Subject: A small quadcopter that pupils build and program

Hello,

We supply schools with construction-brick sets and want to add a mini quadcopter with caged propellers. Pupils from about ten years old will build it, fly it from a tablet and write programs for it. We expect to sell 20,000 kits a year. It is a middle-priced product, bought by the class set, so cost matters but isn't everything.

It has to join the bricks that schools already own: holes and studs 8 mm apart, 4.8 mm pins, studs 4.8 mm across and 1.8 mm high, and layers 7.8 mm thick. Pupils put it together by hand, without tools; the electronics may come closed up. It will hit walls and fall. It should then come apart or bend rather than break, and go back together.

The finished drone must fit a storage tray of 175 × 175 × 50 mm and weigh less than 90 g. We want seven minutes in the air on a charge. It should also lift 5 g of bricks that pupils add on top. It flies indoors in dry rooms, up to 20 m from the tablet, and should hold its place without a hand on the controls.

Hands, fingers and walls must be kept off the turning propellers. One press of a button on the drone has to stop all motors, whatever the pupil's program is doing.

Charging and programming go through USB-C. A flat battery should be full within 90 minutes on a 1.5 A phone charger, and a pupil must be able to change the battery without tools.

Kind regards

# The design

**What has to be lifted**

I set the design mass at 71 g. Adding up the pieces gives nearer 78 g, so I size the drives for that: 19.5 g of thrust per rotor in a hover, and 83 g in all with the bricks. At full throttle I estimate 1.5 times the 78 g on a full cell, or 0.29 N per rotor. That is the flight load on every arm. Crashes are harder than flight, so the joints should let go before the beams do.

**Propeller and motor**

I want direct drive with small brushed coreless motors, because each needs only one transistor. The 8.5 × 20 mm size runs at 50,000 rpm unloaded on 3.7 V, which makes 3.7 / 5,236 = 0.71 mN·m per ampere. I estimate 2.0 A in a hover, so 1.4 mN·m. That is all of the motor's continuous rating. Full throttle takes about 3.1 A, or 2.2 mN·m, against 4 for a moment.

This settles the propeller. Within 175 mm I could fit 82 mm cages with 70 mm propellers. For the same thrust and blade shape, torque grows with diameter: 1.4 × 70/58 = 1.7 mN·m, above the rating. A 40 mm propeller needs about 58/40 = 1.45 times the ideal power, which the flight time can't spare. I take 58 mm, with 26 mm pitch, in nylon.

I estimate the hover at 24 W. From one 3.7 V cell that is 6.5 A, and 850 mAh lasts 0.85 / 6.5 h = 7.8 minutes. A 20C cell can give 17 A, against an estimated 12.6 A at full thrust.

**An airframe from bricks**

A one-piece moulded airframe would save pins and mass, but it leaves pupils little to build, and a broken arm would scrap it. I use three layers of beams instead. At the bottom lies a closed frame of 5 × 7 holes, 55.8 × 39.4 mm. Four angle beams of 3 × 5 holes lie on it, and the motor holders lie on their short legs. The angle beam is alike on both faces, so one mould serves all four corners. Sixteen friction pins hold the layers together.

The rotors stand at X = ±40, on the grid. At Y = ±40 they would be on it too, but then the holder's 10.8 mm sleeve would run into the end of the beam: 8 − 5.4 = 2.6 mm from the last hole, where the beam reaches 3.7. At Y = ±43 the gap is 1.9 mm, so the sleeve can hang 5.6 mm below the arm. Without that drop the drone would be 44.9 + 5.6 = 50.5 mm high, and too tall for the tray.

Strength is no issue in flight. The lift acts 31 mm from the nearest frame pin, so 0.29 × 31 = 9 N·mm. Through a pin hole the beam has a section modulus of about 20 mm³, which gives 0.5 MPa. The pins' lips have 45° backs, so a crash can pull the layers apart.

**Where cell and controller go**

The cages reach to 5 mm from the centreline, and the cell is 24 mm wide. It must therefore slide in below their rims. With the 12 mm controller housing on the deck and the cell on top, the cell would lie 28.7 to 37.2 mm above the floor, straight across the rims at 32.6 to 36.2. So the housing hangs under the deck and reaches into the frame's 41.4 × 24.6 mm opening. It is 24.2 mm long, which leaves about 0.2 mm to the beams on each side. The cell lies on the deck under a strap, where a 4 mm foam pad takes up cells from 8 to 9 mm thick. Two studs on the strap carry the pupils' bricks.

The board is 32.4 × 21.4 mm, plus a tab for the battery socket. An optical flow sensor and a range sensor look down through the cover to hold the drone's place. Beams, motor sockets, button and battery plug take up the sides, so the USB-C socket faces down too, and the drone must be turned over to charge. The power button turns over a hardware latch that removes the gate drive of all four motors. The program can switch off, but never on.

**Cages**

Each cage is two polypropylene halves, because this plastic bends where ABS would crack. The spokes have ribs inside. The upper ring lies more than 5 mm above the blade tips. The lower spokes rise outward and clear the cell's way in by about 2.5 mm. The lower half also carries three claws that keep the motor on its ledge.

**Moulding**

At 20,000 kits, with 80,000 angle beams and 320,000 pins, every hard plastic piece that I design is injection moulded. Beams, holders, tray, cover and button are ABS; the pins are acetal, which springs well. The beams part at half height and lean 0.6° from there, so their upright holes are narrowest in the middle. Pockets between the holes keep most walls near 1 mm. The frame needs slides for its cross holes, and the tray one for the room under its strap.

**Leads and building order**

Each motor's two wires leave under its holder in one sleeve, loop outside the beams and enter the housing's side over the frame's bar. All four sockets have the same polarity, so a lead in the wrong one does no electrical harm. But the drone would flip at take-off, so the sockets need marks, which the model lacks. The cell's plug enters between two beam ends.

The factory closes the housing with four screws. Pupils push eight pins into the frame, add the angle beams and eight more pins, and press on the holders with their motors. They plug in the motor leads while the controller's sides are still free, then snap it down. Lower cages, propellers, upper cages and cell follow. A propeller is changed by unclipping one upper cage.

**Check against the brief**

The model that follows doesn't yet have the changes to cages and motors that I ask for below. Both hold up its release: the cages for the children's fingers, the motors because larger ones would need other holders.

Size is met: 150 × 156 × 44.9 mm over the cages, within 175 × 175 × 50. Mass is met at 71 g by design, and still at the estimated 78 g, but only as drawn: the new cages and motors have 12 g left between them, of which the flight time allows about 5 g at most, and whether that is enough is open. Brick pitch, studs and layer height are met, drawn at the brief's 8, 4.8 × 1.8 and 7.8 mm. The schools' own pins are to be tested: the counterbores are 6 mm, where 6.2 is usual, and in the frame's 7.2 mm end bars a pin has about 0.6 mm of play.

Seven minutes is to be tested; the 7.8 minutes run the cell empty and carry neither bricks nor the new cages and motors. Hover power grows with mass to the power 1.5, so 5 g more leave 7.8 / (83/78)^1.5 = 7.1 minutes, and the full 12 g only 6.3. If a tenth of the charge stays in the cell, as it should, even 78 g get only 7.0. So a larger cell or a thriftier propeller must be worked out with the new pieces. The 5 g payload is missed on the motors' rating, and its lift is to be tested: at 3.7 V I estimate thrust at 1.3 times 78 g, or 1.2 times the loaded weight. That flies, but climbs slowly. With the bricks a hover takes 1.4 × 83/78 = 1.5 mN·m, just over the motors' continuous rating, so their heat must be tested too. I need motors rated above the loaded hover, worked out with the new cages' mass and their own; they may be heavier and dearer.

Guarding is missed for fingers, and for a hand that presses. The cage keeps off a light knock against a wall and a hand laid lightly on it. I estimate that it begins to yield at 4 N and reaches the blades at about 6 N. But the largest upper windows pass an 11 mm disc, and the lower ones are wider, so a child can poke a finger in. Closer webs would add mass and block air, but both halves must have them, so close that a child's finger can't reach the blades, and must be stiff enough for the grip of a hand that catches the drone. Mesh and stiffness have to be worked out and tested, and flight time and lift with them.

Building by hand is met as to tools. The push for one holder is to be tested; I estimate 21 N, and up to 46 N if the plastics grip, which is hard for a child. The controller has twice as many pegs, so its push must be worked out too, and the lips lowered if children can't manage. Crash behaviour is to be tested, and a hard hit will leave a cage bent. The pins' hold must be worked out against the beams' strength, and the kit needs spares for cages too bent to clip on.

Charging is to be tested: 0.85 Ah at 0.86 A is 59 minutes, plus the slow end of the charge. If that passes 90 minutes, the charger needs more current, and the cell must allow it. From a computer, at 0.36 A, it takes over two hours. For programming the USB-C socket has a data pair, but the software isn't shown. The radio's 20 m and the position hold are to be tested. The one-press stop is met by the latch, though a flying drone must first be caught, which isn't safe before the new cages. The battery change is met: one plug and a pull. Cost is not costed.

design.py (build123d, millimetres) builds the pieces and their assembly, and ends with product, the parts list, where each made piece names the folder of its shop programs. Its other words: bodies: what moves as one, the first standing still; joins: how the copies of a body hold; joints: a tree, each at 0 in the pose drawn; stops: copies that meet at the end of a range; followers: pushed along until they touch; cables: drawn only; order: each copy with the way it comes from, and how far; show: about six seconds of the product at work; yearly: how many are made in a year; spec: the ratings, loads, sizes and flows of such a product; drives: what moves each axis; tools: tool points with their payload; balances: it walks, flies, swims or balances. Part 1 of 2:

FILE: design.py
"""Brick-built programmable mini quadcopter with caged propellers."""

import functools
import math

from build123d import *


DRAFT, BRICK_DRAFT = 1, 0.6
SHUT_DRAFT = 3  # on edges along which the mould's halves shut on each other
UP = (Align.CENTER, Align.CENTER, Align.MIN)
DOWN = (Align.CENTER, Align.CENTER, Align.MAX)
CORNERS = [(-1, 1), (1, 1), (1, -1), (-1, -1)]  # rotors 1 to 4, clockwise from the rear left

# Toy-brick standard: beams, pin holes and studs
PITCH = 8
BEAM_W, BEAM_H = 7.4, 7.8
HOLE_D, CBORE_H = 4.85, 0.8
CBORE_D = 6  # 6.2 leaves a rim that won't fill
RELIEF_W, RELIEF_R, RELIEF_CORNER = 5.2, 3.45, 0.4
RELIEF_WEB = 1
STUD_D, STUD_BORE, STUD_H = 4.8, 2.9, 1.8

# Friction pin; the tray's pegs have the same lips. They lead in at 31 and 20 degrees, and their 45 degree backs let go, so that a crash parts the frame
PIN_D, PIN_BORE, PIN_HALF = 4.8, 3.2, 7.75
COLLAR_D, COLLAR_H = 5.8, 1.5
GATE_FLAT = 2.45  # from the axis; the gate lies on this flat of the collar, 0.55 off the counterbore
LIP_D, LIP_W, LIP_LAND, TIP_D = 5.3, 3, 0.05, 4.7
SLOT_W, SLOT_L = 2, 6.6
RIB_D, RIB_W = 4.92, 0.8  # friction ribs
LIP_RISE = (LIP_D - PIN_D) / 2
LIP_Z = BEAM_H - CBORE_H - 0.05  # the lip's back bears on the edge of the counterbore

# Frame of 5 x 7 holes and angle beams of 3 x 5
FRAME_X, FRAME_Y = 3 * PITCH, 2 * PITCH
BAR_OUT, BAR_IN = 27.9, 20.7
FRAME_HOLES, BAR_HOLES, LONG_HOLES, SHORT_HOLES = 7, 3, 5, 3
ARM_X = 5 * PITCH
ROTOR_Y = 43

# Coreless motor 8520, outside and inside
CAN_D, CAN_L, CAN_WALL = 8.5, 20, 0.35
NOSE_D, NOSE_H = 2.6, 0.6
SHAFT_D, SHAFT_OUT, SHAFT_Z = 1, 5.3, 1
STEM_D, STEM_Z = 2.4, 5.2
BUSH_D, BUSH_L, BUSH_PLAY = 1.8, 1.5, 0.03
MAGNET_D, MAGNET_Z, MAGNET_L = 6.2, 5.4, 13
COIL_D, COIL_BORE, COIL_Z, COIL_L, COIL_DISC = 7.4, 6.6, 3.9, 14.6, 1
COMMUTATOR_D, COMMUTATOR_Z = 1.6, 1.5
CAP_L, CAP_WALL = 3.4, 0.8
WIRE_D, WIRE_GAP, LEAD_D = 0.7, 1.5, 1.5  # AWG 26 in thin FEP

# Motor holder; z = 0 is the underside of its arm
HOLDER_HOLE = ROTOR_Y - 4 * PITCH
SLEEVE_D, SLEEVE_DROP, LEDGE_T, LEAD_HOLE = 10.8, 5.6, 1.1, 6.4
BORE_D, SEAT_D, SEAT_RIBS, SEAT_RIB_W = 8.55, 8.41, 6, 0.8  # straight ribs centre the can and take its torque
SLIT_W = 1.8  # the slit sleeve springs open on the can, and the lead is laid in through the slit
HOOK_X0, HOOK_X1, HOOK_Y, HOOK_T = 5.8, 7.9, 2, 1
HOOK_BARB, HOOK_HEAD, HOOK_FOOT = 0.5, 1.2, 2
REST_X, REST_T = 8.6, 1.1  # rib under each ear

# Cage of ribbed spokes; z = 0 is where the two rims meet. About 6 N from above bring it to the blade; it is a finger guard, and bends in a crash
CAGE_R, RIM_W = 35, 1
RIM_H, CAGE_T = 1.8, 0.9
UPPER_H, UPPER_CROWN, UPPER_RIB = 10.5, 1, (1.9, 2.2)  # height, fall to the shoulder, depth with the rib at hub and shoulder
LOWER_H, LOWER_CROWN, LOWER_RIB = 11, 3.5, (4.5, 2.8)  # its spokes rise clear of the cell's way in
FLAT_R, SHOULDER_R, FOOT_OUT, FOOT_IN, FOOT_RIB, FOOT_Z = 11, 26.5, 34.9, 33.8, 33, 1
HUB_R, RING_R, STRAND_W, SPOKE_W, SPOKES = 5.8, 27.7, 0.8, 1.5, 6
SPOKE_RIB_W = 0.7
STRAND_R, WEB_FILLET, CROTCH_FILLET = 16, 0.7, 0.3
DIMPLE_D, DIMPLE_H, PIP_D, MARKS = 2.4, 0.2, 1, 3
COLLAR_R = 6.1
COLLAR_BORE, COLLAR_WALL = 8.6, 0.9  # the collar and its claws slide on the can, and keep the cage centred on the rotor
CLAWS, CLAW_W, CLAW_T, CLAW_R, CLAW_PLAY = 3, 2.2, 1, 3.1, 0.3  # they keep the motor on its ledge
EAR_X, EAR_W, EAR_CORNER = 10, 8.4, 2
EAR_SLOT_Y = 3.5
CLIPS, CLIP_ANGLE = 4, 45
CLIP_W, CLIP_R = 2.8, 37.5
CLIP_BARB, CLIP_HEAD, CLIP_KEY, NIB = 0.5, 2, 1, 0.8
KEY_TIP, KEY_FLANK = 0.25, 0.3  # the key is a wedge, whose tip finds the eye's slot while the barb still rides on the bar
EYE_L, EYE_SLOT_L, EYE_SLOT_W, EYE_BAR = 6.6, 5, 0.8, 0.8
SNAP_PLAY, CATCH_PLAY = 0.1, 0.1  # beside a hook, and under its barb
HOOK_CATCH = BEAM_H + CAGE_T + CATCH_PLAY

# Propeller; z = 0 is the underside of its hub
PROP_R, PROP_PITCH, ROOT_ANGLE = 29, 26, 27  # pitch and root angle
PROP_HUB_D, PROP_HUB_H, PROP_BORE, PROP_BORE_L, PROP_GAP = 4, 5.4, 1.02, 4.2, 0.5
PROP_FLATS = 0.95  # only three flats in the bore grip the 1 mm shaft
BLADE_Z, BLADE_EDGE, BLADE_CAMBER = 3, 0.5, 0.05
BLADE = [(1, 2.6, 1.1), (3.5, 4.9, 1), (6.5, 6.4, 0.9), (10, 7.4, 0.85), (14, 7.9, 0.8), (18, 7.9, 0.75), (21, 7.6, 0.7), (24, 6.8, 0.7),
         (26, 5.8, 0.65), (27.5, 4.6, 0.65), (28.5, 3.2, 0.6), (PROP_R, 1.6, 0.6)]  # radius, width in plan, thickness
BLADE_ANGLES = [122.5, 55, 122.5, 55]

# Cell
CELL_W, CELL_FRONT, CELL_REAR, CELL_HEAD, CELL_EDGE = 24, -25, 24.2, 16.5, 2
CELL_T, HEAD_T = 8.5, 7.5
WRAP_R, WRAP_DIP = 30, 1.5
CELL_LEAD_D, CELL_LEAD_X, CELL_LEAD_Y, SPOUT_W = 1.5, 10.6, 26, 2.4

# Battery tray; z = 0 is the underside of its plate
TRAY_W, TRAY_L, TRAY_CORNER, TRAY_T = 35.7, 40.8, 4, 1.1
STRAP_W, STRAP_L, STRAP_T = 27, 11.8, 1.1
STUD_RING_D, STUD_RING_H = 6, 0.1
STRAP_ROOF, STRAP_PLAY = 1.2, 2.5
PAD_W, PAD_L, PAD_T = 22, 11, 4  # soft foam under the strap, squeezed by a quarter on a cell of 8 and by half on one of 9
PAD_FLAT, PAD_BEVEL = 4, 2  # the cell slides in under a 30 degree bevel
PEG_L, PEG_BORE, PEG_SLOT_W, PEG_SLOT_L = 8.1, 2.8, 2.2, 7.5
PEG_WINDOW_R, PEG_WINDOW_Z = 3.1, -(LIP_Z + LIP_RISE + LIP_LAND / 2)  # at the lips' widest line
NTC_AT, NTC, NTC_HOLE = (7, 8.6), (6, 3.6, 0.5), 1.6  # film thermistor, flush in the deck under the cell

# Controller housing under the tray
BOX_W, BOX_L, BOX_CORNER, BOX_WALL = 35.2, 24.2, 2.6, 1.1
BOX_H, COVER_H, SEAM_PLAY = 5.6, 6.4, 0.15
INSIDE_R = BOX_WALL / 2  # where walls meet deck, strap and floor
ROOT_R = 0.25  # round the posts, and outside the tray's walls, where the beams lie close
SEAM_GAP = 0.25  # the walls stop short of the cover, so that the screws clamp the board alone
TONGUE_X, TONGUE_W, SIDE_TONGUE_W, TONGUE_H = 8, 3.6, 2, 1.5
SCREW_X, SCREW_Y, SCREW_D, SCREW_L, HEAD_D, HEAD_H = 13.9, 8.3, 1.4, 6, 2.7, 1.16
POST_D, PILOT_D, PILOT_L, CLEAR_D, WELL_D, SCREW_SEAT = 3.2, 1.1, 4.6, 1.7, 3.2, 1.2
BUTTON_W, BUTTON_Y, BUTTON_WALL, BUTTON_FLANGE, BUTTON_PLAY = 4.5, -23.5, 1.1, 6, 0.2
BUTTON_GAP, SWITCH_TRAVEL = 0.35, 0.2  # free play before the stem, and the switch's own stroke
BUTTON_TRAVEL = BUTTON_GAP + SWITCH_TRAVEL
BUTTON_END = -BOX_L / 2 + BOX_WALL + BUTTON_WALL - BUTTON_GAP
BUTTON_L, BUTTON_H, FLANGE_H = BUTTON_END - BUTTON_Y, BOX_H - 2 * BUTTON_PLAY, 2.5
GUIDE_Y = -20.3

# Flight board and what stands on it; z = 0 is its underside
BOARD_W, BOARD_L, BOARD_T, BOARD_CORNER = 32.4, 21.4, 1, 1.5
TAB_W, TAB_Y, PIN_TAILS = 7.4, 17, 1.1
MOTOR_PIN_X, MOTOR_PIN_Y = 14.7, 4.3
MOTOR_SOCKET = (4.4, 5, 4.1, 2.5)  # Molex Pico-SPOX 87438: width, depth, height, pins to back; the last three are estimates
MOTOR_PLUG = (3.3, 2.9, 3.4, 1.2)  # nose width, height, length in the socket, grip length
CELL_SOCKET = (6, 7.6, 4.2, 1.35)  # BT2.0, side entry; its housing's sizes are estimates
CELL_PLUG = (4.8, 3, 5, 6.5)
CELL_PIN_GAP, GRIP_RIB = 2, 0.8
CELL_PIN_Y = CELL_REAR - CELL_PLUG[3] - CELL_SOCKET[1] + CELL_SOCKET[3]  # the plug ends flush with the cell, 4.5 beyond the beams
NTC_PINS, NTC_WIRE_D, NTC_WIRE_GAP = (3.4, 8.3), 0.3, 1.3
SWITCH_W, SWITCH_L, SWITCH_H, SWITCH_STEM = 3.5, 2.9, 1.35, 0.65  # Panasonic EVQP7A
SWITCH_Y = BUTTON_END + BUTTON_GAP + SWITCH_STEM + SWITCH_L / 2
USB_AT, USB_W, USB_T, USB_H = (-7.2, -0.5), 8.94, 3.26, 5.5  # USB Type-C receptacle shell
FLOW_AT, FLOW_W, FLOW_H, LENS_D, LENS_H = (0.8, -1), 6, 2.3, 4.4, 4.6
RANGER_AT, RANGER = (1.2, 5.4), (4.4, 2.4, 1)
BARO_AT, BARO = (8.4, 2.6), (2, 2.5, 0.95)
FOAM_W, FOAM_T, FOAM_CORNER = 4, 2, 1
FOAM_GAP, PEDESTAL_D = 1.35, 5.2  # the foam is squeezed by a third on the barometer
CHARGER_AT = (-7, 7.6)
LAMP_X, LAMP_WINDOW = 15.2, 1.6  # a lamp shines out between the motor sockets on each side
VENTS, VENT_W, VENT_L, VENT_PITCH = 3, 1.2, 4.6, 2.4

# Heights above the floor
Z_BEAM, Z_DECK, Z_ARM = BEAM_H, 2 * BEAM_H, 3 * BEAM_H
Z_MOTOR = Z_DECK - SLEEVE_DROP + LEDGE_T
Z_PROP = Z_MOTOR + CAN_L + NOSE_H + PROP_GAP
Z_RIM = Z_ARM + LOWER_H
CLAW_Z = Z_MOTOR + CAN_L + CLAW_PLAY - Z_ARM
Z_SEAM = Z_DECK - BOX_H
Z_BOARD = Z_SEAM - BOARD_T
Z_FOAM = Z_BOARD - BARO[2] - FOAM_GAP
Z_CELL = Z_DECK + TRAY_T
STRAP_IN = TRAY_T + CELL_T + STRAP_PLAY
STRAP_TOP = STRAP_IN + STRAP_ROOF
UPPER, LOWER = (UPPER_H, UPPER_CROWN), (LOWER_H, LOWER_CROWN)
SCREWS = [(i * SCREW_X, j * SCREW_Y) for i, j in CORNERS]
PEGS = [(i * PITCH, j * FRAME_Y) for i, j in CORNERS]


def lean(height, angle=DRAFT):
    return height * math.tan(math.radians(angle))


def block(x0, x1, y0, y1, z0, z1):
    return Solid.make_box(x1 - x0, y1 - y0, z1 - z0, Plane(origin=(x0, y0, z0)))


def relief():
    """The waisted pocket between two pin holes that lie along X."""
    with BuildSketch() as pocket:
        Rectangle(PITCH / 2 + 0.2, RELIEF_W)
        with GridLocations(PITCH, 0, 2, 1):
            Circle(RELIEF_R, mode=Mode.SUBTRACT)
        fillet(pocket.vertices(), RELIEF_CORNER)
    return pocket.sketch


@functools.cache
def relief_cores():
    """The pockets from both faces of a beam whose middle plane is z = 0."""
    with BuildPart() as cores:
        extrude(Pos(0, 0, BEAM_H / 2) * relief(), amount=-(BEAM_H - RELIEF_WEB) / 2, taper=BRICK_DRAFT)
        mirror(about=Plane.XY)
    return cores.part


def half_hole():
    """Half of the standard pin hole, from its waist at z = 0 up to its counterbore."""
    floor = BEAM_H / 2 - CBORE_H
    with BuildPart() as hole:
        Cone(HOLE_D / 2, HOLE_D / 2 + lean(floor, BRICK_DRAFT), floor, align=UP)
        with Locations((0, 0, floor)):
            Cone(CBORE_D / 2 - lean(CBORE_H), CBORE_D / 2, CBORE_H, align=UP)
    return hole.part


@functools.cache
def pin_hole():
    return half_hole() + mirror(half_hole(), Plane.XY)


def lips(length):
    """The lips at the end of a pin that stands on z = 0. Each is the pin's own round, shifted outward, so that it passes the hole without corners."""
    crest = LIP_Z + LIP_RISE
    with BuildPart() as bead:
        with BuildSketch(Plane.XZ):
            Polygon((0, LIP_Z), (PIN_D / 2 - LIP_RISE, LIP_Z), (PIN_D / 2, crest), (PIN_D / 2, crest + LIP_LAND), (TIP_D / 2 - LIP_RISE, length), (0, length), align=None)
        revolve(axis=Axis.Z)
        Box(PIN_D, LIP_W, length, align=(Align.MIN, Align.CENTER, Align.MIN), mode=Mode.INTERSECT)
    with BuildPart() as pair:
        with PolarLocations(LIP_RISE, 2):
            add(bead.part)
    return pair.part


@functools.cache
def pin_end():
    """A slotted pin from z = 0 up, with a lip and a friction rib on each leg; the bore is left to the piece."""
    beads, crest = lips(PIN_HALF), LIP_Z + LIP_RISE
    with BuildPart() as end:
        with BuildSketch(Plane.XZ):
            Polygon((0, 3), (PIN_D / 2, 3), (RIB_D / 2, 3.5), (RIB_D / 2, LIP_Z - 1), (PIN_D / 2, LIP_Z - 0.5), (0, LIP_Z - 0.5), align=None)
        revolve(axis=Axis.Z)
        Box(2 * PIN_D, RIB_W, 2 * PIN_HALF, mode=Mode.INTERSECT)
        Cylinder(PIN_D / 2, crest, align=UP)
        with Locations((0, 0, crest)):
            Cone(PIN_D / 2, TIP_D / 2 - 0.15, PIN_HALF - crest, align=UP)
        add(beads)
        with BuildSketch(Plane.XZ):
            with Locations((0, PIN_HALF)):
                SlotOverall(2 * SLOT_L, SLOT_W, rotation=90)
        extrude(amount=PIN_D, both=True, mode=Mode.SUBTRACT)
    return end.part


def pin_core(length):
    """The tapered bore of a pin, from its mouth at z = 0 upward."""
    return Solid.make_cone(PIN_BORE / 2, PIN_BORE / 2 - lean(length, BRICK_DRAFT), length)


def make_pin():
    end, core = pin_end(), pin_core(PIN_HALF)
    with BuildPart() as pin:
        add(end)
        mirror(about=Plane.XY)
        Cylinder(COLLAR_D / 2, COLLAR_H)
        with Locations((0, GATE_FLAT, 0)):
            Box(COLLAR_D, COLLAR_D, COLLAR_H, align=(Align.CENTER, Align.MIN, Align.CENTER), mode=Mode.SUBTRACT)
        with Locations(Pos(0, 0, -PIN_HALF), Pos(0, 0, PIN_HALF) * Rot(180, 0, 0)):
            add(core, mode=Mode.SUBTRACT)
    return pin.part


def bar_recess():
    """The inner counterbore of a cross hole; it is open downward, so that the core forms it."""
    with BuildPart() as recess:
        with BuildSketch(Plane.YZ.offset(BAR_IN - 1)):
            Circle(CBORE_D / 2)
            Trapezoid(CBORE_D + 2 * lean(BEAM_H / 2), BEAM_H / 2, 90 - DRAFT, align=(Align.CENTER, Align.MAX))
        extrude(amount=2 + CBORE_H)
        split(bisect_by=Plane((BAR_IN + CBORE_H, 0, 0), z_dir=(1, 0, lean(1))), keep=Keep.BOTTOM)
    return recess.part


def make_frame():
    """Open frame: two long sides with upright holes, two side bars with holes across."""
    hole, cores, recess, bar = pin_hole(), relief_cores(), bar_recess(), BAR_OUT - BAR_IN
    with BuildPart() as frame:
        with BuildSketch():
            RectangleRounded(2 * BAR_OUT, 2 * FRAME_Y + BEAM_W, BEAM_W / 2)
        extrude(amount=BEAM_H / 2, both=True, taper=BRICK_DRAFT)
        with BuildSketch():
            Rectangle(2 * BAR_IN, 2 * FRAME_Y - BEAM_W)
        extrude(amount=BEAM_H / 2, both=True, taper=-BRICK_DRAFT, mode=Mode.SUBTRACT)
        with GridLocations(PITCH, 2 * FRAME_Y, FRAME_HOLES, 2):
            add(hole, mode=Mode.SUBTRACT)
        with GridLocations(PITCH, 2 * FRAME_Y, FRAME_HOLES - 1, 2):
            add(cores, mode=Mode.SUBTRACT)
        for side in (1, -1):  # holes and pockets across the side bars
            face = Plane((side * BAR_OUT, 0, 0), x_dir=(0, 1, 0), z_dir=(side, 0, 0))
            with Locations(face), GridLocations(PITCH, 0, BAR_HOLES, 1):
                Cylinder(CBORE_D / 2, CBORE_H, align=DOWN, mode=Mode.SUBTRACT)
                Cone(HOLE_D / 2 - lean(bar / 2, BRICK_DRAFT), HOLE_D / 2 + lean(bar / 2, BRICK_DRAFT), bar, align=DOWN, mode=Mode.SUBTRACT)
            for y in (-PITCH / 2, PITCH / 2):
                extrude(face * Pos(y, 0) * relief(), amount=CBORE_H + RELIEF_WEB - bar, taper=BRICK_DRAFT, mode=Mode.SUBTRACT)
            with GridLocations(0, PITCH, 1, BAR_HOLES):
                add(recess, rotation=(0, 0, 90 - 90 * side), mode=Mode.SUBTRACT)
    return frame.part


def make_angle_beam():
    """Beam of 3 x 5 holes about its corner hole, alike on both faces."""
    hole, cores = pin_hole(), relief_cores()
    long_leg, short_leg = (LONG_HOLES - 1) * PITCH, (SHORT_HOLES - 1) * PITCH
    with BuildPart() as beam:
        with BuildSketch():
            with Locations((long_leg / 2, 0)):
                SlotCenterToCenter(long_leg, BEAM_W)
            with Locations((0, short_leg / 2)):
                SlotCenterToCenter(short_leg, BEAM_W, rotation=90)
        extrude(amount=BEAM_H / 2, both=True, taper=BRICK_DRAFT)
        with Locations(*[(k * PITCH, 0) for k in range(LONG_HOLES)], *[(0, k * PITCH) for k in range(1, SHORT_HOLES)]):
            add(hole, mode=Mode.SUBTRACT)
        with Locations(*[((k - 0.5) * PITCH, 0) for k in range(1, LONG_HOLES)]):
            add(cores, mode=Mode.SUBTRACT)
        with Locations(*[(0, (k - 0.5) * PITCH) for k in range(1, SHORT_HOLES)]):
            add(cores, rotation=(0, 0, 90), mode=Mode.SUBTRACT)
    return beam.part


def holder_bore():
    """The seat of the 8.5 mm motor can: a drafted bore with ribs that ramp in, and the slit on its +Y side."""
    floor, top = LEDGE_T - SLEEVE_DROP, BEAM_H
    mouth = BORE_D / 2 + lean(top - floor, BRICK_DRAFT)
    with BuildPart() as rib:
        with BuildSketch(Plane.XZ):
            Polygon((SEAT_D / 2, floor), (mouth + 1, floor), (mouth + 1, top), (mouth + 0.3, top), (SEAT_D / 2, top - 2), align=None)
        extrude(amount=SEAT_RIB_W / 2, both=True)
    with BuildPart() as bore:
        with BuildSketch(Plane.XZ):
            Polygon((0, floor), (BORE_D / 2, floor), (mouth, top - 0.4), (mouth + 0.2, top), (0, top), align=None)
        revolve(axis=Axis.Z)
        with PolarLocations(0, SEAT_RIBS):
            add(rib.part, mode=Mode.SUBTRACT)
        with BuildSketch(Plane.XY.offset(-SLEEVE_DROP)):
            Rectangle(SLIT_W, SLEEVE_D / 2 + 1, align=(Align.CENTER, Align.MIN))
        extrude(amount=SLEEVE_DROP, taper=-SHUT_DRAFT)
        with BuildSketch():
            Rectangle(SLIT_W + 2 * lean(SLEEVE_DROP, SHUT_DRAFT), SLEEVE_D / 2 + 1, align=(Align.CENTER, Align.MIN))
        extrude(amount=top, taper=-BRICK_DRAFT)
    return bore.part


def holder_pocket():
    """The arm is cored from below, between the sleeve and the first hole."""
    with BuildPart() as pocket:
        with BuildSketch() as plan:
            with Locations((0, -(HOLDER_HOLE + SLEEVE_D / 2) / 2 + 1)):
                Rectangle(RELIEF_W, HOLDER_HOLE - SLEEVE_D / 2)
            Circle(SLEEVE_D / 2 + 0.05, mode=Mode.SUBTRACT)
            with Locations((0, -HOLDER_HOLE)):
                Circle(RELIEF_R + 0.2, mode=Mode.SUBTRACT)
            fillet(plan.vertices(), RELIEF_CORNER)
        extrude(amount=BEAM_H - RELIEF_WEB, taper=BRICK_DRAFT)
    return pocket.part


def hook_flanks(z):
    """The inner and the outer edge of a hook at the height z; it widens from its barb down to its foot."""
    spread = lean(HOOK_CATCH - z, SHUT_DRAFT)
    return (HOOK_X0 - spread, z), (HOOK_X1 + spread, z)


def holder_hook():
    """One of the four hooks that catch the lower cage's ears, on a foot that joins the sleeve."""
    catch = HOOK_CATCH
    top, slant = catch + HOOK_HEAD, lean(catch, BRICK_DRAFT)
    with BuildPart() as hook:
        with BuildSketch(Plane.YZ):
            Polygon((HOOK_Y + slant, 0), (HOOK_Y + HOOK_T + 2 * slant, 0), (HOOK_Y + HOOK_T, top), (HOOK_Y + 0.3, top),
                    (HOOK_Y - HOOK_BARB, catch + 0.2), (HOOK_Y - HOOK_BARB, catch), (HOOK_Y, catch), align=None)
        extrude(amount=EAR_X)
        with BuildSketch(Plane.XZ):
            Polygon((CAN_D / 2, 0), hook_flanks(0)[1], *reversed(hook_flanks(top)), hook_flanks(HOOK_FOOT)[0], (CAN_D / 2, HOOK_FOOT), align=None)
        extrude(amount=-EAR_W, mode=Mode.INTERSECT)
    return hook.part


def make_motor_holder():
    hole, bore, underside, hook = pin_hole(), holder_bore(), holder_pocket(), holder_hook()
    hooks = [hook, mirror(hook, Plane.XZ), mirror(hook, Plane.YZ), hook.rotate(Axis.Z, 180)]
    with BuildPart() as holder:
        Cone(SLEEVE_D / 2, SLEEVE_D / 2 - lean(BEAM_H, BRICK_DRAFT), BEAM_H, align=UP)
        Cone(SLEEVE_D / 2 - lean(SLEEVE_DROP, BRICK_DRAFT), SLEEVE_D / 2, SLEEVE_DROP, align=DOWN)
        with BuildSketch():
            with Locations((0, -(HOLDER_HOLE + PITCH) / 2)):
                SlotCenterToCenter(HOLDER_HOLE + PITCH, BEAM_W, rotation=90)
        extrude(amount=BEAM_H, taper=BRICK_DRAFT)
        with BuildSketch():  # the ribs that the cage's ears rest on
            Rectangle(2 * REST_X, REST_T + 2 * lean(BEAM_H, BRICK_DRAFT))
        extrude(amount=BEAM_H, taper=BRICK_DRAFT)
        add(hooks)
        add(bore, mode=Mode.SUBTRACT)
        Cylinder(LEAD_HOLE / 2, SLEEVE_DROP, align=DOWN, mode=Mode.SUBTRACT)
        with Locations((0, -HOLDER_HOLE, BEAM_H / 2), (0, -HOLDER_HOLE - PITCH, BEAM_H / 2)):
            add(hole, mode=Mode.SUBTRACT)
        pocket = Pos(0, -HOLDER_HOLE - PITCH / 2, BEAM_H) * Rot(0, 0, 90) * relief()
        extrude(pocket, amount=-(BEAM_H - CBORE_H - RELIEF_WEB), taper=BRICK_DRAFT, mode=Mode.SUBTRACT)
        add(underside, mode=Mode.SUBTRACT)
    return holder.part


def dome_line(form, depths, foot):
    """The meridian of a cage half, at depths under its outside at hub and shoulder: flat hub, crown, round shoulder down to the rim."""
    (height, crown), (hub, shoulder) = form, depths
    with BuildLine() as line:
        top = Polyline((0, height - hub), (FLAT_R, height - hub), (SHOULDER_R, height - crown - shoulder))
        TangentArc(top @ 1, (foot, FOOT_Z), tangent=top % 1)
    return line.line


def dome_section(form, rib=None):
    """The section of a cage half's shell; with a rib's depths, that of the rib, which begins within the shell."""
    top, depths, foot = (CAGE_T / 2, rib, FOOT_RIB) if rib else (0, (CAGE_T, CAGE_T), FOOT_IN)
    outside, inside = dome_line(form, (top, top), FOOT_OUT - top), dome_line(form, depths, foot)
    with BuildSketch(Plane.XZ) as section:
        with BuildLine():
            add([outside, inside])
            Line((0, form[0] - top), (0, form[0] - depths[0]))
            Polyline((FOOT_OUT - top, FOOT_Z), (FOOT_OUT - top - 0.2, 0.3), (foot, 0.3), (foot, FOOT_Z))
        make_face()
    return section.sketch


def dome(form, rib=None):
    """The shell from which spokes, rings and strands are cut."""
    section = dome_section(form, rib)
    with BuildPart() as shell:
        revolve(section, axis=Axis.Z)
    return shell.part


def spoke_rib(form, depths, root):
    """The drafted rib inside the spoke at +X of a cage half that stands on z = 0, from the radius root to the rim."""
    height, section = form[0], dome_section(form, depths)
    with BuildPart() as rib:
        extrude(section, amount=SPOKE_W, both=True)
        with BuildSketch(Plane.YZ.offset(root)):
            Trapezoid(SPOKE_RIB_W + 2 * lean(height, BRICK_DRAFT), height, 90 - BRICK_DRAFT, rotation=180, align=(Align.CENTER, Align.MAX))
        extrude(amount=CAGE_R - root, mode=Mode.INTERSECT)
    return rib.part


def sector(inner, outer):
    """The room between the spoke on X and the next one."""
    step = 360 / SPOKES
    with BuildSketch() as room:
        Polygon((0, 0), (2 * outer, 0), (2 * outer * math.cos(math.radians(step)), 2 * outer * math.sin(math.radians(step))), align=None)
        Circle(outer, mode=Mode.INTERSECT)
        Circle(inner, mode=Mode.SUBTRACT)
        for angle in (0, step):
            Rectangle(4 * outer, SPOKE_W, rotation=angle, mode=Mode.SUBTRACT)
    return room.sketch


def rounded(outline, radius=WEB_FILLET):
    with BuildSketch() as window:
        add(outline)
        fillet(window.vertices(), radius)
    return window.sketch


def web_windows():
    """The three windows of one sector inside the upper cage's ring; each strand is an arc that crosses a spoke."""
    room = sector(HUB_R, RING_R - STRAND_W / 2)
    centres = PolarLocations(2 * STRAND_R, 2, angular_range=2 * 360 / SPOKES).locations
    with BuildSketch() as star:
        add(room)
        with Locations(centres):
            Circle(STRAND_R + STRAND_W / 2, mode=Mode.SUBTRACT)
        fillet(star.vertices().sort_by_distance((0, 0, 0))[:-1], WEB_FILLET)
        fillet(star.vertices().sort_by_distance((0, 0, 0))[-1], CROTCH_FILLET)
    with BuildSketch() as bays:
        with Locations(centres):
            Circle(STRAND_R - STRAND_W / 2)
        add(room, mode=Mode.INTERSECT)
    return [star.sketch, *(rounded(bay) for bay in bays.faces())]


def rim():
    with BuildPart() as ring:
        Cylinder(CAGE_R, RIM_H, align=UP)
        Cylinder(CAGE_R - RIM_W, RIM_H, align=UP, mode=Mode.SUBTRACT)
    return ring.part


def clip():
    """One lug of the upper cage, on the rim at +X. Its key drops into the lower cage's eye and registers the rims; its hook reaches round the eye and catches under it."""
    root, face, catch = CAGE_R - RIM_W / 2, CAGE_R + EYE_SLOT_W + EYE_BAR + SNAP_PLAY, -RIM_H - CATCH_PLAY
    inner, outer, tip = CAGE_R + SNAP_PLAY / 2, CAGE_R + EYE_SLOT_W - SNAP_PLAY / 2, catch - CLIP_HEAD
    with BuildPart() as hook:
        with BuildSketch(Plane.XZ):
            Polygon((root, 0), (inner, 0), (inner, -CLIP_KEY), (inner + KEY_TIP, -CLIP_KEY), (outer, -KEY_FLANK), (outer, 0),
                    (face, 0), (face, catch), (face - CLIP_BARB, catch), (face - CLIP_BARB, catch - 0.3), (face + 0.15, tip),
                    (CLIP_R - lean(-tip), tip), (CLIP_R, 0), (CLIP_R, RIM_H), (root, RIM_H), align=None)
        extrude(amount=CLIP_W / 2, both=True)
        with BuildSketch(Plane.YZ):
            Polygon((-CLIP_W / 2, RIM_H), (-CLIP_W / 2, 0), (lean(-tip) - CLIP_W / 2, tip), (CLIP_W / 2 - lean(-tip), tip), (CLIP_W / 2, 0), (CLIP_W / 2, RIM_H), align=None)
        extrude(amount=CLIP_R, mode=Mode.INTERSECT)
    return hook.part


def make_upper_cage():
    """Its four lugs lie on X and Y."""
    shell, ring, hook, rib = dome(UPPER), rim(), clip(), spoke_rib(UPPER, UPPER_RIB, 0)
    windows = [*web_windows(), rounded(sector(RING_R + STRAND_W / 2, CAGE_R + 2))]
    hoop = tube(2 * RING_R + STRAND_W, 2 * RING_R - STRAND_W, UPPER_H) & dome(UPPER, UPPER_RIB)
    with BuildPart() as cage:
        with BuildSketch():
            Circle(CAGE_R + 0.5)
            with PolarLocations(0, SPOKES, -CLIP_ANGLE):
                add(windows, mode=Mode.SUBTRACT)
        extrude(amount=UPPER_H + 1)
        add(shell, mode=Mode.INTERSECT)
        add([ring, hoop])  # the ring over the blade tips is as deep as the ribs
        with PolarLocations(0, SPOKES, -CLIP_ANGLE):
            add(rib)
        with PolarLocations(0, CLIPS):
            add(hook)
        with BuildSketch(Plane.XY.offset(UPPER_H)):  # the gate lies in a dimple
            Circle(DIMPLE_D / 2)
            Circle(PIP_D / 2, mode=Mode.SUBTRACT)
        extrude(amount=-DIMPLE_H, mode=Mode.SUBTRACT)
        with BuildSketch(Plane.XY.offset(UPPER_H)):  # tool marks where strands cross every second spoke
            with PolarLocations(STRAND_R, MARKS, -CLIP_ANGLE):
                Circle(PIP_D / 2)
        extrude(amount=-DIMPLE_H - UPPER_CROWN * (STRAND_R - FLAT_R) / (SHOULDER_R - FLAT_R), mode=Mode.SUBTRACT)
    return cage.part


def claw_posts():
    """The three tapered strips in which the collar rises to its claws."""
    top = CLAW_Z + CLAW_T
    with BuildPart() as post:
        with BuildSketch(Plane.YZ):
            Trapezoid(CLAW_W + 2 * lean(top, SHUT_DRAFT), top, 90 - SHUT_DRAFT, align=(Align.CENTER, Align.MIN))
        extrude(amount=COLLAR_R)
    with BuildPart() as posts:
        with PolarLocations(0, CLAWS):
            add(post.part)
    return posts.part


def collar():
    """The ring that ties the lower spokes' ribs round the motor, with three posts that reach over the can's shoulder; z = 0 is the cage's underside."""
    under, top, bore = CLAW_Z, CLAW_Z + CLAW_T, COLLAR_BORE / 2
    slant, posts = lean(top, BRICK_DRAFT), claw_posts()
    with BuildPart() as ring:
        with BuildSketch(Plane.XZ):
            Polygon((bore, 0), (bore + COLLAR_WALL, 0), (bore + COLLAR_WALL - slant, top), (CLAW_R, top), (CLAW_R, under), (bore - lean(under, BRICK_DRAFT), under), align=None)
        revolve(axis=Axis.Z)
    with BuildPart() as crown:
        Cylinder(COLLAR_R, LOWER_RIB[0], align=UP)
        add(posts)
        add(ring.part, mode=Mode.INTERSECT)
    return crown.part


def make_lower_cage():
    """Its ring is open on the -Y side, where the arm passes."""
    shell, ring, rib = (mirror(part, Plane.XY) for part in (dome(LOWER), rim(), spoke_rib(LOWER, LOWER_RIB, (COLLAR_BORE + COLLAR_WALL) / 2)))
    hub = Pos(0, 0, -LOWER_H) * collar()
    step = 360 / SPOKES
    closed = [rounded(sector(COLLAR_R, RING_R - STRAND_W / 2)), rounded(sector(RING_R + STRAND_W / 2, CAGE_R + 2))]
    gap = rounded(sector(COLLAR_R, CAGE_R + 2))
    with BuildPart() as cage:
        with BuildSketch():
            Circle(CAGE_R + 0.5)
            with PolarLocations(0, SPOKES - 1, -step, 360 - step):
                add(closed, mode=Mode.SUBTRACT)
            add(gap, rotation=-2 * step, mode=Mode.SUBTRACT)
            RectangleRounded(2 * EAR_X, EAR_W, EAR_CORNER)
            Circle(COLLAR_BORE / 2, mode=Mode.SUBTRACT)
            with GridLocations(HOOK_X0 + HOOK_X1, HOOK_Y - SNAP_PLAY + EAR_SLOT_Y, 2, 2):
                Rectangle(HOOK_X1 - HOOK_X0 + 0.3, EAR_SLOT_Y - HOOK_Y + SNAP_PLAY, mode=Mode.SUBTRACT)
        extrude(amount=-LOWER_H - 1)
        add(shell, mode=Mode.INTERSECT)
        add([ring, hub])
        with PolarLocations(0, SPOKES):
            add(rib)
        with BuildSketch():  # the four eyes
            with PolarLocations(CAGE_R, CLIPS, CLIP_ANGLE):
                RectangleRounded(2 * (EYE_SLOT_W + EYE_BAR), EYE_L, 1)
                RectangleRounded(2 * EYE_SLOT_W, EYE_SLOT_L, 0.3, mode=Mode.SUBTRACT)
            Circle(CAGE_R - RIM_W / 2, mode=Mode.SUBTRACT)
        extrude(amount=-RIM_H)
        with BuildSketch(Plane.XY.offset(-RIM_H)):  # two nibs under each eye keep the upper cage from turning
            with PolarLocations(CAGE_R + EYE_SLOT_W + EYE_BAR / 2, CLIPS, CLIP_ANGLE):
                with GridLocations(0, CLIP_W + 2 * SNAP_PLAY + NIB, 1, 2):
                    Rectangle(EYE_BAR, NIB)
        extrude(amount=-NIB)
    return cage.part


def blade_height(radius, width, y, hand):
    """The height of the blade's camber line; the leading edge is the higher one."""
    slope = min(PROP_PITCH / (2 * math.pi * radius), math.tan(math.radians(ROOT_ANGLE)))
    return BLADE_Z + hand * slope * y + BLADE_CAMBER * width * (0.5 - (2 * y / width) ** 2)


def propeller(hand):
    """hand: 1 lifts when it turns anticlockwise, seen from above; -1 clockwise."""
    with BuildPart() as blade:
        for radius, width, thick in BLADE:
            face = lambda side: [(y, blade_height(radius, width, y, hand) + side * t / 2) for y, t in ((-width / 2, BLADE_EDGE), (0, thick), (width / 2, BLADE_EDGE))]
            with BuildSketch(Plane.YZ.offset(radius)):
                with BuildLine():
                    upper, lower = Spline(face(1)), Spline(face(-1))
                    Line(upper @ 0, lower @ 0)
                    Line(upper @ 1, lower @ 1)
                make_face()
        loft()
    with BuildPart() as prop:
        Cylinder(PROP_HUB_D / 2, PROP_HUB_H, align=UP)
        fillet(prop.edges().sort_by(Axis.Z)[-1], 1.2)
        with PolarLocations(0, 2):
            add(blade.part)
        with BuildSketch():
            Circle(PROP_BORE / 2)
            RegularPolygon(PROP_FLATS / 2, 3, major_radius=False, mode=Mode.INTERSECT)
        extrude(amount=PROP_BORE_L, mode=Mode.SUBTRACT)
        Cone(PROP_BORE / 2 + 0.3, PROP_FLATS / 2 - 0.05, 0.4, align=UP, mode=Mode.SUBTRACT)
    return prop.part


def make_propeller_cw():
    return propeller(-1)


def make_propeller_ccw():
    return propeller(1)


def strap_tunnel():
    """The room under the strap, which a slide forms from the front; the deck stays closed."""
    with BuildPart() as tunnel:
        for y in (-TRAY_L, STRAP_L / 2):
            slant = lean(STRAP_L / 2 - y, BRICK_DRAFT)
            with BuildSketch(Plane.XZ.offset(-y)):
                with Locations((0, TRAY_T)):
                    Trapezoid(STRAP_W - 2 * STRAP_T + 2 * slant, STRAP_IN - TRAY_T + slant, 90 - DRAFT, align=(Align.CENTER, Align.MIN))
        loft(ruled=True)
        fillet([edge for edge in tunnel.edges() if edge.length > TRAY_L], INSIDE_R)
    return tunnel.part


def lip_strip(top=TRAY_T):
    """The strip across a peg that holds its lips; it widens from them upward."""
    half = LIP_W / 2 + lean(top - PEG_WINDOW_Z, SHUT_DRAFT)
    side = [(LIP_W / 2, -PEG_L), (LIP_W / 2, PEG_WINDOW_Z), (half, top)]
    with BuildPart() as strip:
        with BuildSketch(Plane.YZ):
            Polygon(*side, *((-y, z) for y, z in reversed(side)), align=None)
        extrude(amount=PIN_D, both=True)
    return strip.part


def peg_windows(top=TRAY_T):
    """The two leaning windows through which the lips of one peg are moulded, down to the lips' widest line."""
    strip, inner = lip_strip(top), PIN_D / 2 - 0.2
    with BuildPart() as windows:
        with BuildSketch(Plane.XZ):
            Polygon((inner, PEG_WINDOW_Z), (PEG_WINDOW_R, PEG_WINDOW_Z), (PEG_WINDOW_R + lean(top - PEG_WINDOW_Z, SHUT_DRAFT), top), (inner, top), align=None)
        revolve(axis=Axis.Z)
        add(strip, mode=Mode.INTERSECT)
    return windows.part


def peg():
    """A pin end that hangs from the tray. Its lipped sides are moulded from above and widen downward; the other two taper."""
    slant, crest, beads = lean(LIP_Z + TRAY_T, BRICK_DRAFT), LIP_Z + LIP_RISE, mirror(lips(PEG_L), Plane.XY)
    tip, strip = [(TIP_D / 2 - 0.2, -PEG_L), (0, -PEG_L), (0, TRAY_T)], lip_strip()
    with BuildPart() as lipped:
        with BuildSketch(Plane.XZ):
            Polygon((HOLE_D / 2 - slant, TRAY_T), (HOLE_D / 2, -crest), *tip, align=None)
        revolve(axis=Axis.Z)
        add(strip, mode=Mode.INTERSECT)
    with BuildPart() as pin:
        with BuildSketch(Plane.XZ):
            Polygon((PIN_D / 2, TRAY_T), (PIN_D / 2, 0), (PIN_D / 2 - slant, -crest), *tip, align=None)
        revolve(axis=Axis.Z)
        add(strip, mode=Mode.SUBTRACT)
        add([lipped.part, beads])
        with BuildSketch(Plane.XY.offset(-PEG_L)):
            Rectangle(PEG_SLOT_W, 2 * PIN_D)
        extrude(amount=PEG_SLOT_L, taper=BRICK_DRAFT, mode=Mode.SUBTRACT)
    return pin.part


def peg_core():
    return Solid.make_cone(PEG_BORE / 2, PEG_BORE / 2 - lean(PEG_L + TRAY_T, BRICK_DRAFT), PEG_L + TRAY_T, Plane.XY.offset(-PEG_L))


def tongues(play=0):
    """Eight tongues of the tray's wall drop into notches of the cover."""
    with BuildSketch() as plan:
        with GridLocations(2 * TONGUE_X, BOX_L - BOX_WALL, 2, 2):
            Rectangle(TONGUE_W + 2 * play, BOX_WALL + 4 * play - 0.1)
        with GridLocations(BOX_W - BOX_WALL, 2 * SCREW_Y, 2, 2):
            Rectangle(BOX_WALL + 4 * play - 0.1, SIDE_TONGUE_W + 2 * play)
    return plan.sketch


def thermistor_bed():
    x0, x1 = NTC_PINS[0] - NTC_HOLE / 2 - 0.2, NTC_AT[0] + NTC[0] / 2 + 0.2
    with BuildSketch() as bed:
        with Locations(((x0 + x1) / 2, NTC_AT[1])):
            RectangleRounded(x1 - x0, NTC[1] + 0.4, 0.5)
    return bed.sketch


def tray_room():
    """The hollow under the deck, with the ways for the button and the battery socket."""
    slant = 2 * lean(BOX_H, BRICK_DRAFT)
    with BuildPart() as room:
        with BuildSketch(Plane.XY.offset(-BOX_H)):
            RectangleRounded(BOX_W - 2 * BOX_WALL + slant, BOX_L - 2 * BOX_WALL + slant, BOX_CORNER - BOX_WALL)
            Rectangle(BUTTON_W + 2 * BUTTON_PLAY + slant, TRAY_L, align=(Align.CENTER, Align.MAX))
            Rectangle(CELL_SOCKET[0] + 2 * BUTTON_PLAY + slant, TRAY_L, align=(Align.CENTER, Align.MIN))
        extrude(amount=BOX_H, taper=BRICK_DRAFT)
        fillet(room.edges().group_by(Axis.Z)[-1], INSIDE_R)
    return room.part


def make_battery_tray():
    end, tunnel, windows, core, keys, bed, room = peg(), strap_tunnel(), peg_windows(), peg_core(), tongues(), thermistor_bed(), tray_room()
    slant, guide = 2 * lean(BOX_H, BRICK_DRAFT), BUTTON_W + 2 * BUTTON_PLAY
    with BuildPart() as tray:
        Box(2 * TRAY_W, 2 * TRAY_L, TRAY_T, align=UP)
        with BuildSketch():  # the controller's upper walls and the button's guide
            RectangleRounded(BOX_W + slant, BOX_L + slant, BOX_CORNER)
            with Locations((0, GUIDE_Y)):
                Rectangle(guide + 2 * BOX_WALL + slant, -GUIDE_Y, align=(Align.CENTER, Align.MIN))
        extrude(amount=SEAM_GAP - BOX_H, taper=BRICK_DRAFT)
        fillet(tray.edges(Select.LAST).group_by(Axis.Z)[-1], ROOT_R)
        with BuildSketch():  # the deck's outline
            RectangleRounded(TRAY_W, TRAY_L, TRAY_CORNER)
        extrude(amount=BOX_H, both=True, mode=Mode.INTERSECT)
        fillet(tray.edges().group_by(Axis.Z)[-1], 0.4)
        with BuildSketch(Plane.XY.offset(TRAY_T)):  # the strap and its two hollow studs
            Rectangle(STRAP_W, STRAP_L)
        extrude(amount=STRAP_TOP - TRAY_T, taper=DRAFT)
        fillet(tray.edges().group_by(Axis.Z)[-1].filter_by(Axis.Y), 0.9)
        add(tunnel, mode=Mode.SUBTRACT)
        with Locations((0, 0, STRAP_TOP - STUD_RING_H)), GridLocations(PITCH, 0, 2, 1):  # each stud stands in a shallow ring
            Cylinder(STUD_RING_D / 2, STUD_RING_H, align=UP, mode=Mode.SUBTRACT)
            Cylinder(STUD_D / 2, STUD_RING_H + STUD_H, align=UP)
            Cylinder(STUD_BORE / 2, STUD_RING_H + STUD_H, align=UP, mode=Mode.SUBTRACT)
        chamfer(tray.edges().group_by(Axis.Z)[-1], 0.15)
        with Locations((PITCH / 2, 0, STRAP_TOP - STUD_RING_H)):  # a pip in the right one
            Cylinder(PIP_D / 2, DIMPLE_H, align=UP)
        add(room, mode=Mode.SUBTRACT)
        with BuildSketch(Plane.XY.offset(-BOX_H)):  # notches for the motor sockets
            with GridLocations(BOX_W - BOX_WALL, 2 * MOTOR_PIN_Y, 2, 2):
                Rectangle(2 * BOX_WALL, MOTOR_SOCKET[0] + 2 * BUTTON_PLAY + slant)
        extrude(amount=MOTOR_SOCKET[2] + BUTTON_PLAY, taper=DRAFT, mode=Mode.SUBTRACT)
        with Locations((0, 0, -BOX_H)), GridLocations(BOX_W - BOX_WALL, 0, 2, 1):  # windows for the lamps
            Box(2 * BOX_WALL, LAMP_WINDOW, LAMP_WINDOW, align=UP, mode=Mode.SUBTRACT)
        with BuildSketch():  # the thermistor's bed, and the hole for its leads
            add(bed)
            offset(amount=TRAY_T / 2)
        extrude(amount=-NTC[2])
        extrude(Pos(0, 0, TRAY_T) * bed, amount=-NTC[2], mode=Mode.SUBTRACT)
        with Locations((NTC_PINS[0], NTC_AT[1], TRAY_T)):
            Cylinder(NTC_HOLE / 2, TRAY_T + NTC[2], align=DOWN, mode=Mode.SUBTRACT)
        with Locations((0, -BOX_L / 2 + BOX_WALL, -BOX_H)):  # rebate for the button's flange
            Box(BUTTON_FLANGE + 2 * BUTTON_PLAY, 2 * BUTTON_GAP, FLANGE_H + 3 * BUTTON_PLAY, align=UP, mode=Mode.SUBTRACT)
        extrude(Pos(0, 0, SEAM_GAP - BOX_H) * keys, amount=-TONGUE_H)
        with Locations(*[(x, y, -BOX_H) for x, y in SCREWS]):
            Cone(POST_D / 2, POST_D / 2 + lean(BOX_H, BRICK_DRAFT), BOX_H, align=UP)
            fillet(tray.edges(Select.LAST).group_by(Axis.Z)[-1], ROOT_R)
            Cone(PILOT_D / 2 + lean(PILOT_L / 2, BRICK_DRAFT), PILOT_D / 2 - lean(PILOT_L / 2, BRICK_DRAFT), PILOT_L, align=UP, mode=Mode.SUBTRACT)
        with Locations(*PEGS):  # four pegs for the standard pin hole
            add(windows, mode=Mode.SUBTRACT)
            add(end)
            add(core, mode=Mode.SUBTRACT)
    return tray.part


def screw_wells():
    """The recesses of the four screw heads, from the cover's underside."""
    depth = COVER_H - BOARD_T - SCREW_SEAT
    with BuildPart() as wells:
        with Locations(*[(x, y, -COVER_H) for x, y in SCREWS]):
            Cone(WELL_D / 2 + lean(depth), WELL_D / 2, depth, align=UP)
    return wells.part


def ranger_funnel(wall=0):
    """The window that widens from the range sensor down to the cover's underside."""
    top = -BOARD_T - RANGER[2] - 0.3
    with BuildPart() as funnel:
        with BuildSketch(Plane.XY.offset(top)):
            with Locations(RANGER_AT):
                RectangleRounded(RANGER[0] + 2 * wall, RANGER[1] + 2 * wall, 0.5 + wall)
        extrude(amount=-(COVER_H + top), taper=-12)
    return funnel.part


def pedestal(wall=0):
    """The hollow boss that carries the barometer's foam; with a wall, the pocket under it."""
    height, radius = Z_FOAM - wall - Z_SEAM + COVER_H, PEDESTAL_D / 2 - wall
    return Solid.make_cone(radius + lean(height), radius, height, Plane((*BARO_AT, -COVER_H)))


def cover_room():
    """The hollow of the cover; the board lies on the four corner bosses."""
    boss, seat = WELL_D / 2 + BOX_WALL, pedestal()
    with BuildPart() as room:
        with BuildSketch() as plan:
            RectangleRounded(BOX_W - 2 * BOX_WALL, BOX_L - 2 * BOX_WALL, BOX_CORNER - BOX_WALL)
        extrude(amount=-BOARD_T)
        with BuildSketch(Plane.XY.offset(-BOARD_T)) as well:
            add(plan.sketch)
            with GridLocations(2 * (SCREW_X + boss), 2 * (SCREW_Y + boss), 2, 2):
                RectangleRounded(4 * boss, 4 * boss, boss, mode=Mode.SUBTRACT)
            fillet([v for v in well.vertices() if abs(v.X) > SCREW_X + 1 or abs(v.Y) > SCREW_Y + 1], INSIDE_R + 0.2)
        extrude(amount=-(COVER_H - BOARD_T - BOX_WALL), taper=DRAFT)
        add(seat, mode=Mode.SUBTRACT)
        fillet(room.edges().group_by(Axis.Z)[0], INSIDE_R)
        extrude(tongues(SEAM_PLAY), amount=-TONGUE_H)
        with Locations((0, BOX_L / 2, 0)):  # notch for the board's tab and the battery socket's pins
            Box(TAB_W + 4 * SEAM_PLAY, 3 * BOX_WALL, BOARD_T + PIN_TAILS, align=DOWN)
    return room.part


def make_bottom_cover():
    """z = 0 is its rim."""
    room, wells, chimney, funnel = cover_room(), screw_wells(), ranger_funnel(BOX_WALL), ranger_funnel()
    with BuildPart() as cover:
        with BuildSketch():
            RectangleRounded(BOX_W, BOX_L, BOX_CORNER)
        extrude(amount=-COVER_H, taper=DRAFT)
        fillet(cover.edges().group_by(Axis.Z)[0], INSIDE_R + BOX_WALL)
        add(room, mode=Mode.SUBTRACT)
        add(chimney)
        add([funnel, wells, pedestal(BOX_WALL)], mode=Mode.SUBTRACT)
        with BuildSketch():  # the floor of the button's guide
            with Locations((0, GUIDE_Y)):
                Rectangle(BUTTON_W + 2 * BUTTON_PLAY + 2 * BOX_WALL, -GUIDE_Y - BOX_L / 2 + BOX_WALL / 2, align=(Align.CENTER, Align.MIN))
        extrude(amount=-BOX_WALL)
        with BuildSketch(Plane.XY.offset(-BOX_WALL)):  # two rails carry that floor on the frame
            with Locations((0, GUIDE_Y + 0.1)), GridLocations(BUTTON_W + BOX_WALL, 0, 2, 1):
                Rectangle(BOX_WALL, -GUIDE_Y - BOX_L / 2 + BOX_WALL / 2, align=(Align.CENTER, Align.MIN))
        extrude(amount=Z_BEAM + BUTTON_PLAY + BOX_WALL - Z_SEAM)
        with Locations(*SCREWS):
            Cylinder(CLEAR_D / 2, COVER_H, align=DOWN, mode=Mode.SUBTRACT)
        with BuildSketch(Plane.XY.offset(-COVER_H)):  # openings for lens and USB-C socket; vents under the charger
            with Locations(FLOW_AT):
                Circle(LENS_D / 2 + 0.3)
            with Locations(USB_AT):
                SlotOverall(USB_W + 0.5, USB_T + 0.5, rotation=90)
            with Locations(CHARGER_AT):
                with GridLocations(VENT_PITCH, 0, VENTS, 1):
                    SlotOverall(VENT_L, VENT_W, rotation=90)
        extrude(amount=BOX_WALL, mode=Mode.SUBTRACT)
    return cover.part


def button_pocket():
    with BuildPart() as pocket:
        with BuildSketch():
            with Locations((0, BUTTON_Y + BUTTON_L / 2)):
                RectangleRounded(BUTTON_W - 2 * BUTTON_WALL, BUTTON_L - 2 * BUTTON_WALL, 0.4)
        extrude(amount=BUTTON_H - BUTTON_WALL, taper=BRICK_DRAFT)
    return pocket.part


def make_power_button():
    """A hollow plunger with a flange inside the housing; z = 0 is its open underside."""
    pocket = button_pocket()
    with BuildPart() as button:
        with BuildSketch() as plan:
            with Locations((0, BUTTON_Y + BUTTON_L / 2)):
                Rectangle(BUTTON_W, BUTTON_L)
            fillet(plan.vertices().group_by(Axis.Y)[0], 1)
        extrude(amount=BUTTON_H, taper=BRICK_DRAFT)
        fillet(button.edges().group_by(Axis.Z)[-1], INSIDE_R - BUTTON_PLAY)
        with Locations((0, BUTTON_END - BUTTON_WALL / 2, 0)):
            Box(BUTTON_FLANGE, BUTTON_WALL, FLANGE_H, align=UP)
        add(pocket, mode=Mode.SUBTRACT)
    return button.part


def board_outline():
    with BuildSketch() as outline:
        RectangleRounded(BOARD_W, BOARD_L, BOARD_CORNER)
        Rectangle(TAB_W, TAB_Y, align=(Align.CENTER, Align.MIN))
        fillet([v for v in outline.vertices() if abs(abs(v.X) - TAB_W / 2) < 0.01], 0.5)
    return outline.sketch

def make_flight_board():
    outline = board_outline()
    with BuildPart() as board:
        extrude(outline, amount=BOARD_T)
        with Locations(*SCREWS):
            Cylinder(CLEAR_D / 2, BOARD_T, align=UP, mode=Mode.SUBTRACT)
    return board.part


def make_barometer_foam():
    with BuildPart() as foam:
        with BuildSketch():
            RectangleRounded(FOAM_W, FOAM_W, FOAM_CORNER)
        extrude(amount=FOAM_T)
    return foam.part


def pad_section():
    """Across the foam strip; its adhesive back lies on z = 0."""
    half = [(PAD_L / 2, 0), (PAD_L / 2, PAD_BEVEL - PAD_T), (PAD_FLAT / 2, -PAD_T)]
    return [*((-y, z) for y, z in half), *reversed(half)]


def make_battery_pad():
    with BuildPart() as pad:
        with BuildSketch(Plane.YZ):
            Polygon(*pad_section(), align=None)
        extrude(amount=PAD_W / 2, both=True)
    return pad.part


def make_cell_thermistor():
    with BuildPart() as film:
        with BuildSketch():
            RectangleRounded(NTC[0], NTC[1], 0.5)
        extrude(amount=NTC[2])
    return film.part


def make_motor_can():
    """Drawn steel can with the central sleeve that carries magnet and bushings."""
    with BuildPart() as can:
        Cylinder(CAN_D / 2, CAN_L, align=UP)
        fillet(can.edges().sort_by(Axis.Z)[-1], 0.6)
        chamfer(can.edges().sort_by(Axis.Z)[0], 0.1)
        Cylinder(CAN_D / 2 - CAN_WALL, CAN_L - 0.5, align=UP, mode=Mode.SUBTRACT)
        with Locations((0, 0, STEM_Z)):
            Cylinder(STEM_D / 2, CAN_L - STEM_Z, align=UP)
        with Locations((0, 0, CAN_L)):
            Cylinder(NOSE_D / 2, NOSE_H, align=UP)
        Cylinder(BUSH_D / 2, CAN_L + NOSE_H, align=UP, mode=Mode.SUBTRACT)
    return can.part


def tube(outer, bore, length):
    with BuildPart() as ring:
        Cylinder(outer / 2, length, align=UP)
        Cylinder(bore / 2, length, align=UP, mode=Mode.SUBTRACT)
    return ring.part


def make_motor_magnet():
    return tube(MAGNET_D, STEM_D, MAGNET_L)


def make_motor_bushing():
    return tube(BUSH_D, SHAFT_D + BUSH_PLAY, BUSH_L)


def make_motor_end_cap():
    # Plastic cup with the thrust face; its two metal leaf brushes are drawn as part of it
    inside = CAN_D / 2 - CAN_WALL
    with BuildPart() as cap:
        Cylinder(inside, CAP_L, align=UP)
        with Locations((0, 0, SHAFT_Z)):
            Cylinder(inside - CAP_WALL, CAP_L, align=UP, mode=Mode.SUBTRACT)
        with BuildSketch(Plane.XY.offset(COMMUTATOR_Z + 0.4)):
            with PolarLocations(COMMUTATOR_D / 2 + 0.06, 2):
                with Locations((0, 1.3)):
                    Rectangle(0.12, 3.8)
        extrude(amount=1)
    return cap.part


def make_motor_shaft():
    with BuildPart() as shaft:
        Cylinder(SHAFT_D / 2, CAN_L + SHAFT_OUT - SHAFT_Z, align=UP)
        chamfer(shaft.edges().filter_by(GeomType.CIRCLE), 0.15)
    return shaft.part


def make_motor_coil():
    """Self-supporting copper cup on its end disc, with the commutator under it."""
    with BuildPart() as coil:
        with Locations((0, 0, COIL_Z)):
            Cylinder(COIL_D / 2, COIL_L, align=UP)
        with Locations((0, 0, COIL_Z + COIL_DISC)):
            Cylinder(COIL_BORE / 2, COIL_L, align=UP, mode=Mode.SUBTRACT)
        with Locations((0, 0, COMMUTATOR_Z)):
            Cylinder(COMMUTATOR_D / 2, COIL_Z - COMMUTATOR_Z, align=UP)
        Cylinder(SHAFT_D / 2, CAN_L, align=UP, mode=Mode.SUBTRACT)
    return coil.part


def make_battery():
    """Wrapped pouch cell; the thinner head holds its tabs and protection board."""
    with BuildPart() as cell:
        add(block(-CELL_W / 2, CELL_W / 2, CELL_FRONT, CELL_HEAD, 0, CELL_T))
        fillet(cell.edges(), CELL_EDGE)
        with BuildPart() as head:
            add(block(-CELL_W / 2 + 0.1, CELL_W / 2 - 0.1, CELL_HEAD - 4, CELL_REAR, 0.3, HEAD_T))
            fillet(head.edges(), 1.5)
        with Locations((0, CELL_REAR + WRAP_R - WRAP_DIP, HEAD_T / 2 + 1)):  # the wrap's open end
            Cylinder(WRAP_R, HEAD_T, align=UP, mode=Mode.SUBTRACT)
        with BuildSketch(Plane.XZ.offset(-CELL_LEAD_Y)):  # the wrap runs on round the leads
            with Locations((CELL_LEAD_X, HEAD_T / 2)):
                SlotOverall(2 * SPOUT_W, SPOUT_W, rotation=90)
        extrude(amount=CELL_LEAD_Y - CELL_REAR + CELL_EDGE)
    return cell.part


def socket(size, plug):
    """A side-entry header with its mouth toward +Y and a keyway in its roof; the origin is between its pins, on the board."""
    width, depth, height, back = size
    nose_w, nose_h, nose_l, _ = plug
    mouth = depth - back
    with BuildPart() as header:
        add(block(-width / 2, width / 2, -back, mouth, 0, height))
        add(block(-nose_w / 2, nose_w / 2, mouth - nose_l, mouth, (height - nose_h) / 2, (height + nose_h) / 2), mode=Mode.SUBTRACT)
        add(block(-0.5, 0.5, mouth - nose_l, mouth, height / 2, height), mode=Mode.SUBTRACT)
    return header.part


def plug(size, body, rib=0):
    """The keyed plug, with the origin of its socket; a rib at its end gives the fingers a hold."""
    width, depth, height, back = size
    nose_w, nose_h, nose_l, grip = body
    mouth = depth - back
    with BuildPart() as housing:
        add(block(-nose_w / 2 - 0.01, nose_w / 2 + 0.01, mouth - nose_l, mouth, (height - nose_h) / 2 - 0.01, (height + nose_h) / 2 + 0.01))
        add(block(-0.4, 0.4, mouth - nose_l + 0.5, mouth, height / 2, height - 0.1))
        add(block(-width / 2, width / 2, mouth, mouth + grip, 0.2, height - 0.1))
        if rib:
            add(block(-width / 2 - rib, width / 2 + rib, mouth + grip - rib, mouth + grip, 0.2, height - 0.1))
        chamfer(housing.edges().group_by(Axis.Y)[0], 0.3)
    return housing.part


def make_motor_socket():
    return socket(MOTOR_SOCKET, MOTOR_PLUG)


def make_motor_plug():
    return plug(MOTOR_SOCKET, MOTOR_PLUG)


def make_battery_socket():
    return socket(CELL_SOCKET, CELL_PLUG)


def make_battery_plug():
    return plug(CELL_SOCKET, CELL_PLUG, GRIP_RIB)


def make_power_switch():
    with BuildPart() as switch:
        Box(SWITCH_W, SWITCH_L, SWITCH_H, align=UP)
        add(block(-0.88, 0.88, -SWITCH_L / 2, -SWITCH_L / 2 + 1.5 + SWITCH_TRAVEL, 0.17, SWITCH_H - 0.17), mode=Mode.SUBTRACT)
    return switch.part


def make_switch_stem():
    with BuildPart() as stem:
        add(block(-0.85, 0.85, -SWITCH_L / 2 - SWITCH_STEM, -SWITCH_L / 2 + 1.5, 0.2, SWITCH_H - 0.2))
    return stem.part


def make_usb_socket():
    with BuildPart() as usb:
        with BuildSketch():
            SlotOverall(USB_W, USB_T, rotation=90)
        extrude(amount=-USB_H)
        with BuildSketch(Plane.XY.offset(-USB_H)):
            SlotOverall(8.34, 2.56, rotation=90)
            Rectangle(0.7, 6.69, mode=Mode.SUBTRACT)
        extrude(amount=USB_H - 0.8, mode=Mode.SUBTRACT)
    return usb.part


def make_flow_sensor():
    with BuildPart() as sensor:
        Box(FLOW_W, FLOW_W, FLOW_H, align=DOWN)
        Cylinder(LENS_D / 2, LENS_H, align=DOWN)
        with Locations((0, 0, -LENS_H)):
            Cone(LENS_D / 2 - 0.6, 0.6, 0.8, align=UP, mode=Mode.SUBTRACT)
    return sensor.part


def make_range_sensor():
    with BuildPart() as sensor:
        Box(*RANGER, align=DOWN)
        with Locations((-1.5, 0, -RANGER[2]), (1.5, 0, -RANGER[2])):
            Cylinder(0.3, 0.2, align=UP, mode=Mode.SUBTRACT)
    return sensor.part


def make_barometer():
    with BuildPart() as sensor:
        Box(*BARO, align=DOWN)
        with Locations((0.4, 0.7, -BARO[2])):
            Cylinder(0.15, 0.2, align=UP, mode=Mode.SUBTRACT)
    return sensor.part


def make_screw():
    with BuildPart() as screw:
        with BuildSketch(Plane.XZ):
            Polygon((0, -SCREW_L), (0.15, -SCREW_L), (SCREW_D / 2, 0.8 * SCREW_D - SCREW_L), (SCREW_D / 2, 0), (HEAD_D / 2, 0), (HEAD_D / 2, 0.67), (0.95, HEAD_H), (0, HEAD_H), align=None)
        revolve(axis=Axis.Z)
        with Locations((0, 0, HEAD_H)):
            for angle in (0, 90):
                Box(1.4, 0.35, 0.7, rotation=(0, 0, angle), align=DOWN, mode=Mode.SUBTRACT)
    return screw.part


ROTORS = [(i * ARM_X, j * ROTOR_Y) for i, j in CORNERS]
FRAME_PINS = [(i * x, j * FRAME_Y, Z_BEAM) for i, j in CORNERS for x in (FRAME_X, FRAME_X - PITCH)]
ARM_PINS = [(i * ARM_X, j * (FRAME_Y + k * PITCH), Z_DECK) for i, j in CORNERS for k in (1, 2)]
BEAM_TURNS = [(0, 0, 0), (0, 180, 0), (0, 0, 180), (180, 0, 0)]
SOCKETS = [Location((i * MOTOR_PIN_X, j * MOTOR_PIN_Y, Z_SEAM), -90 * i) for i, j in CORNERS]
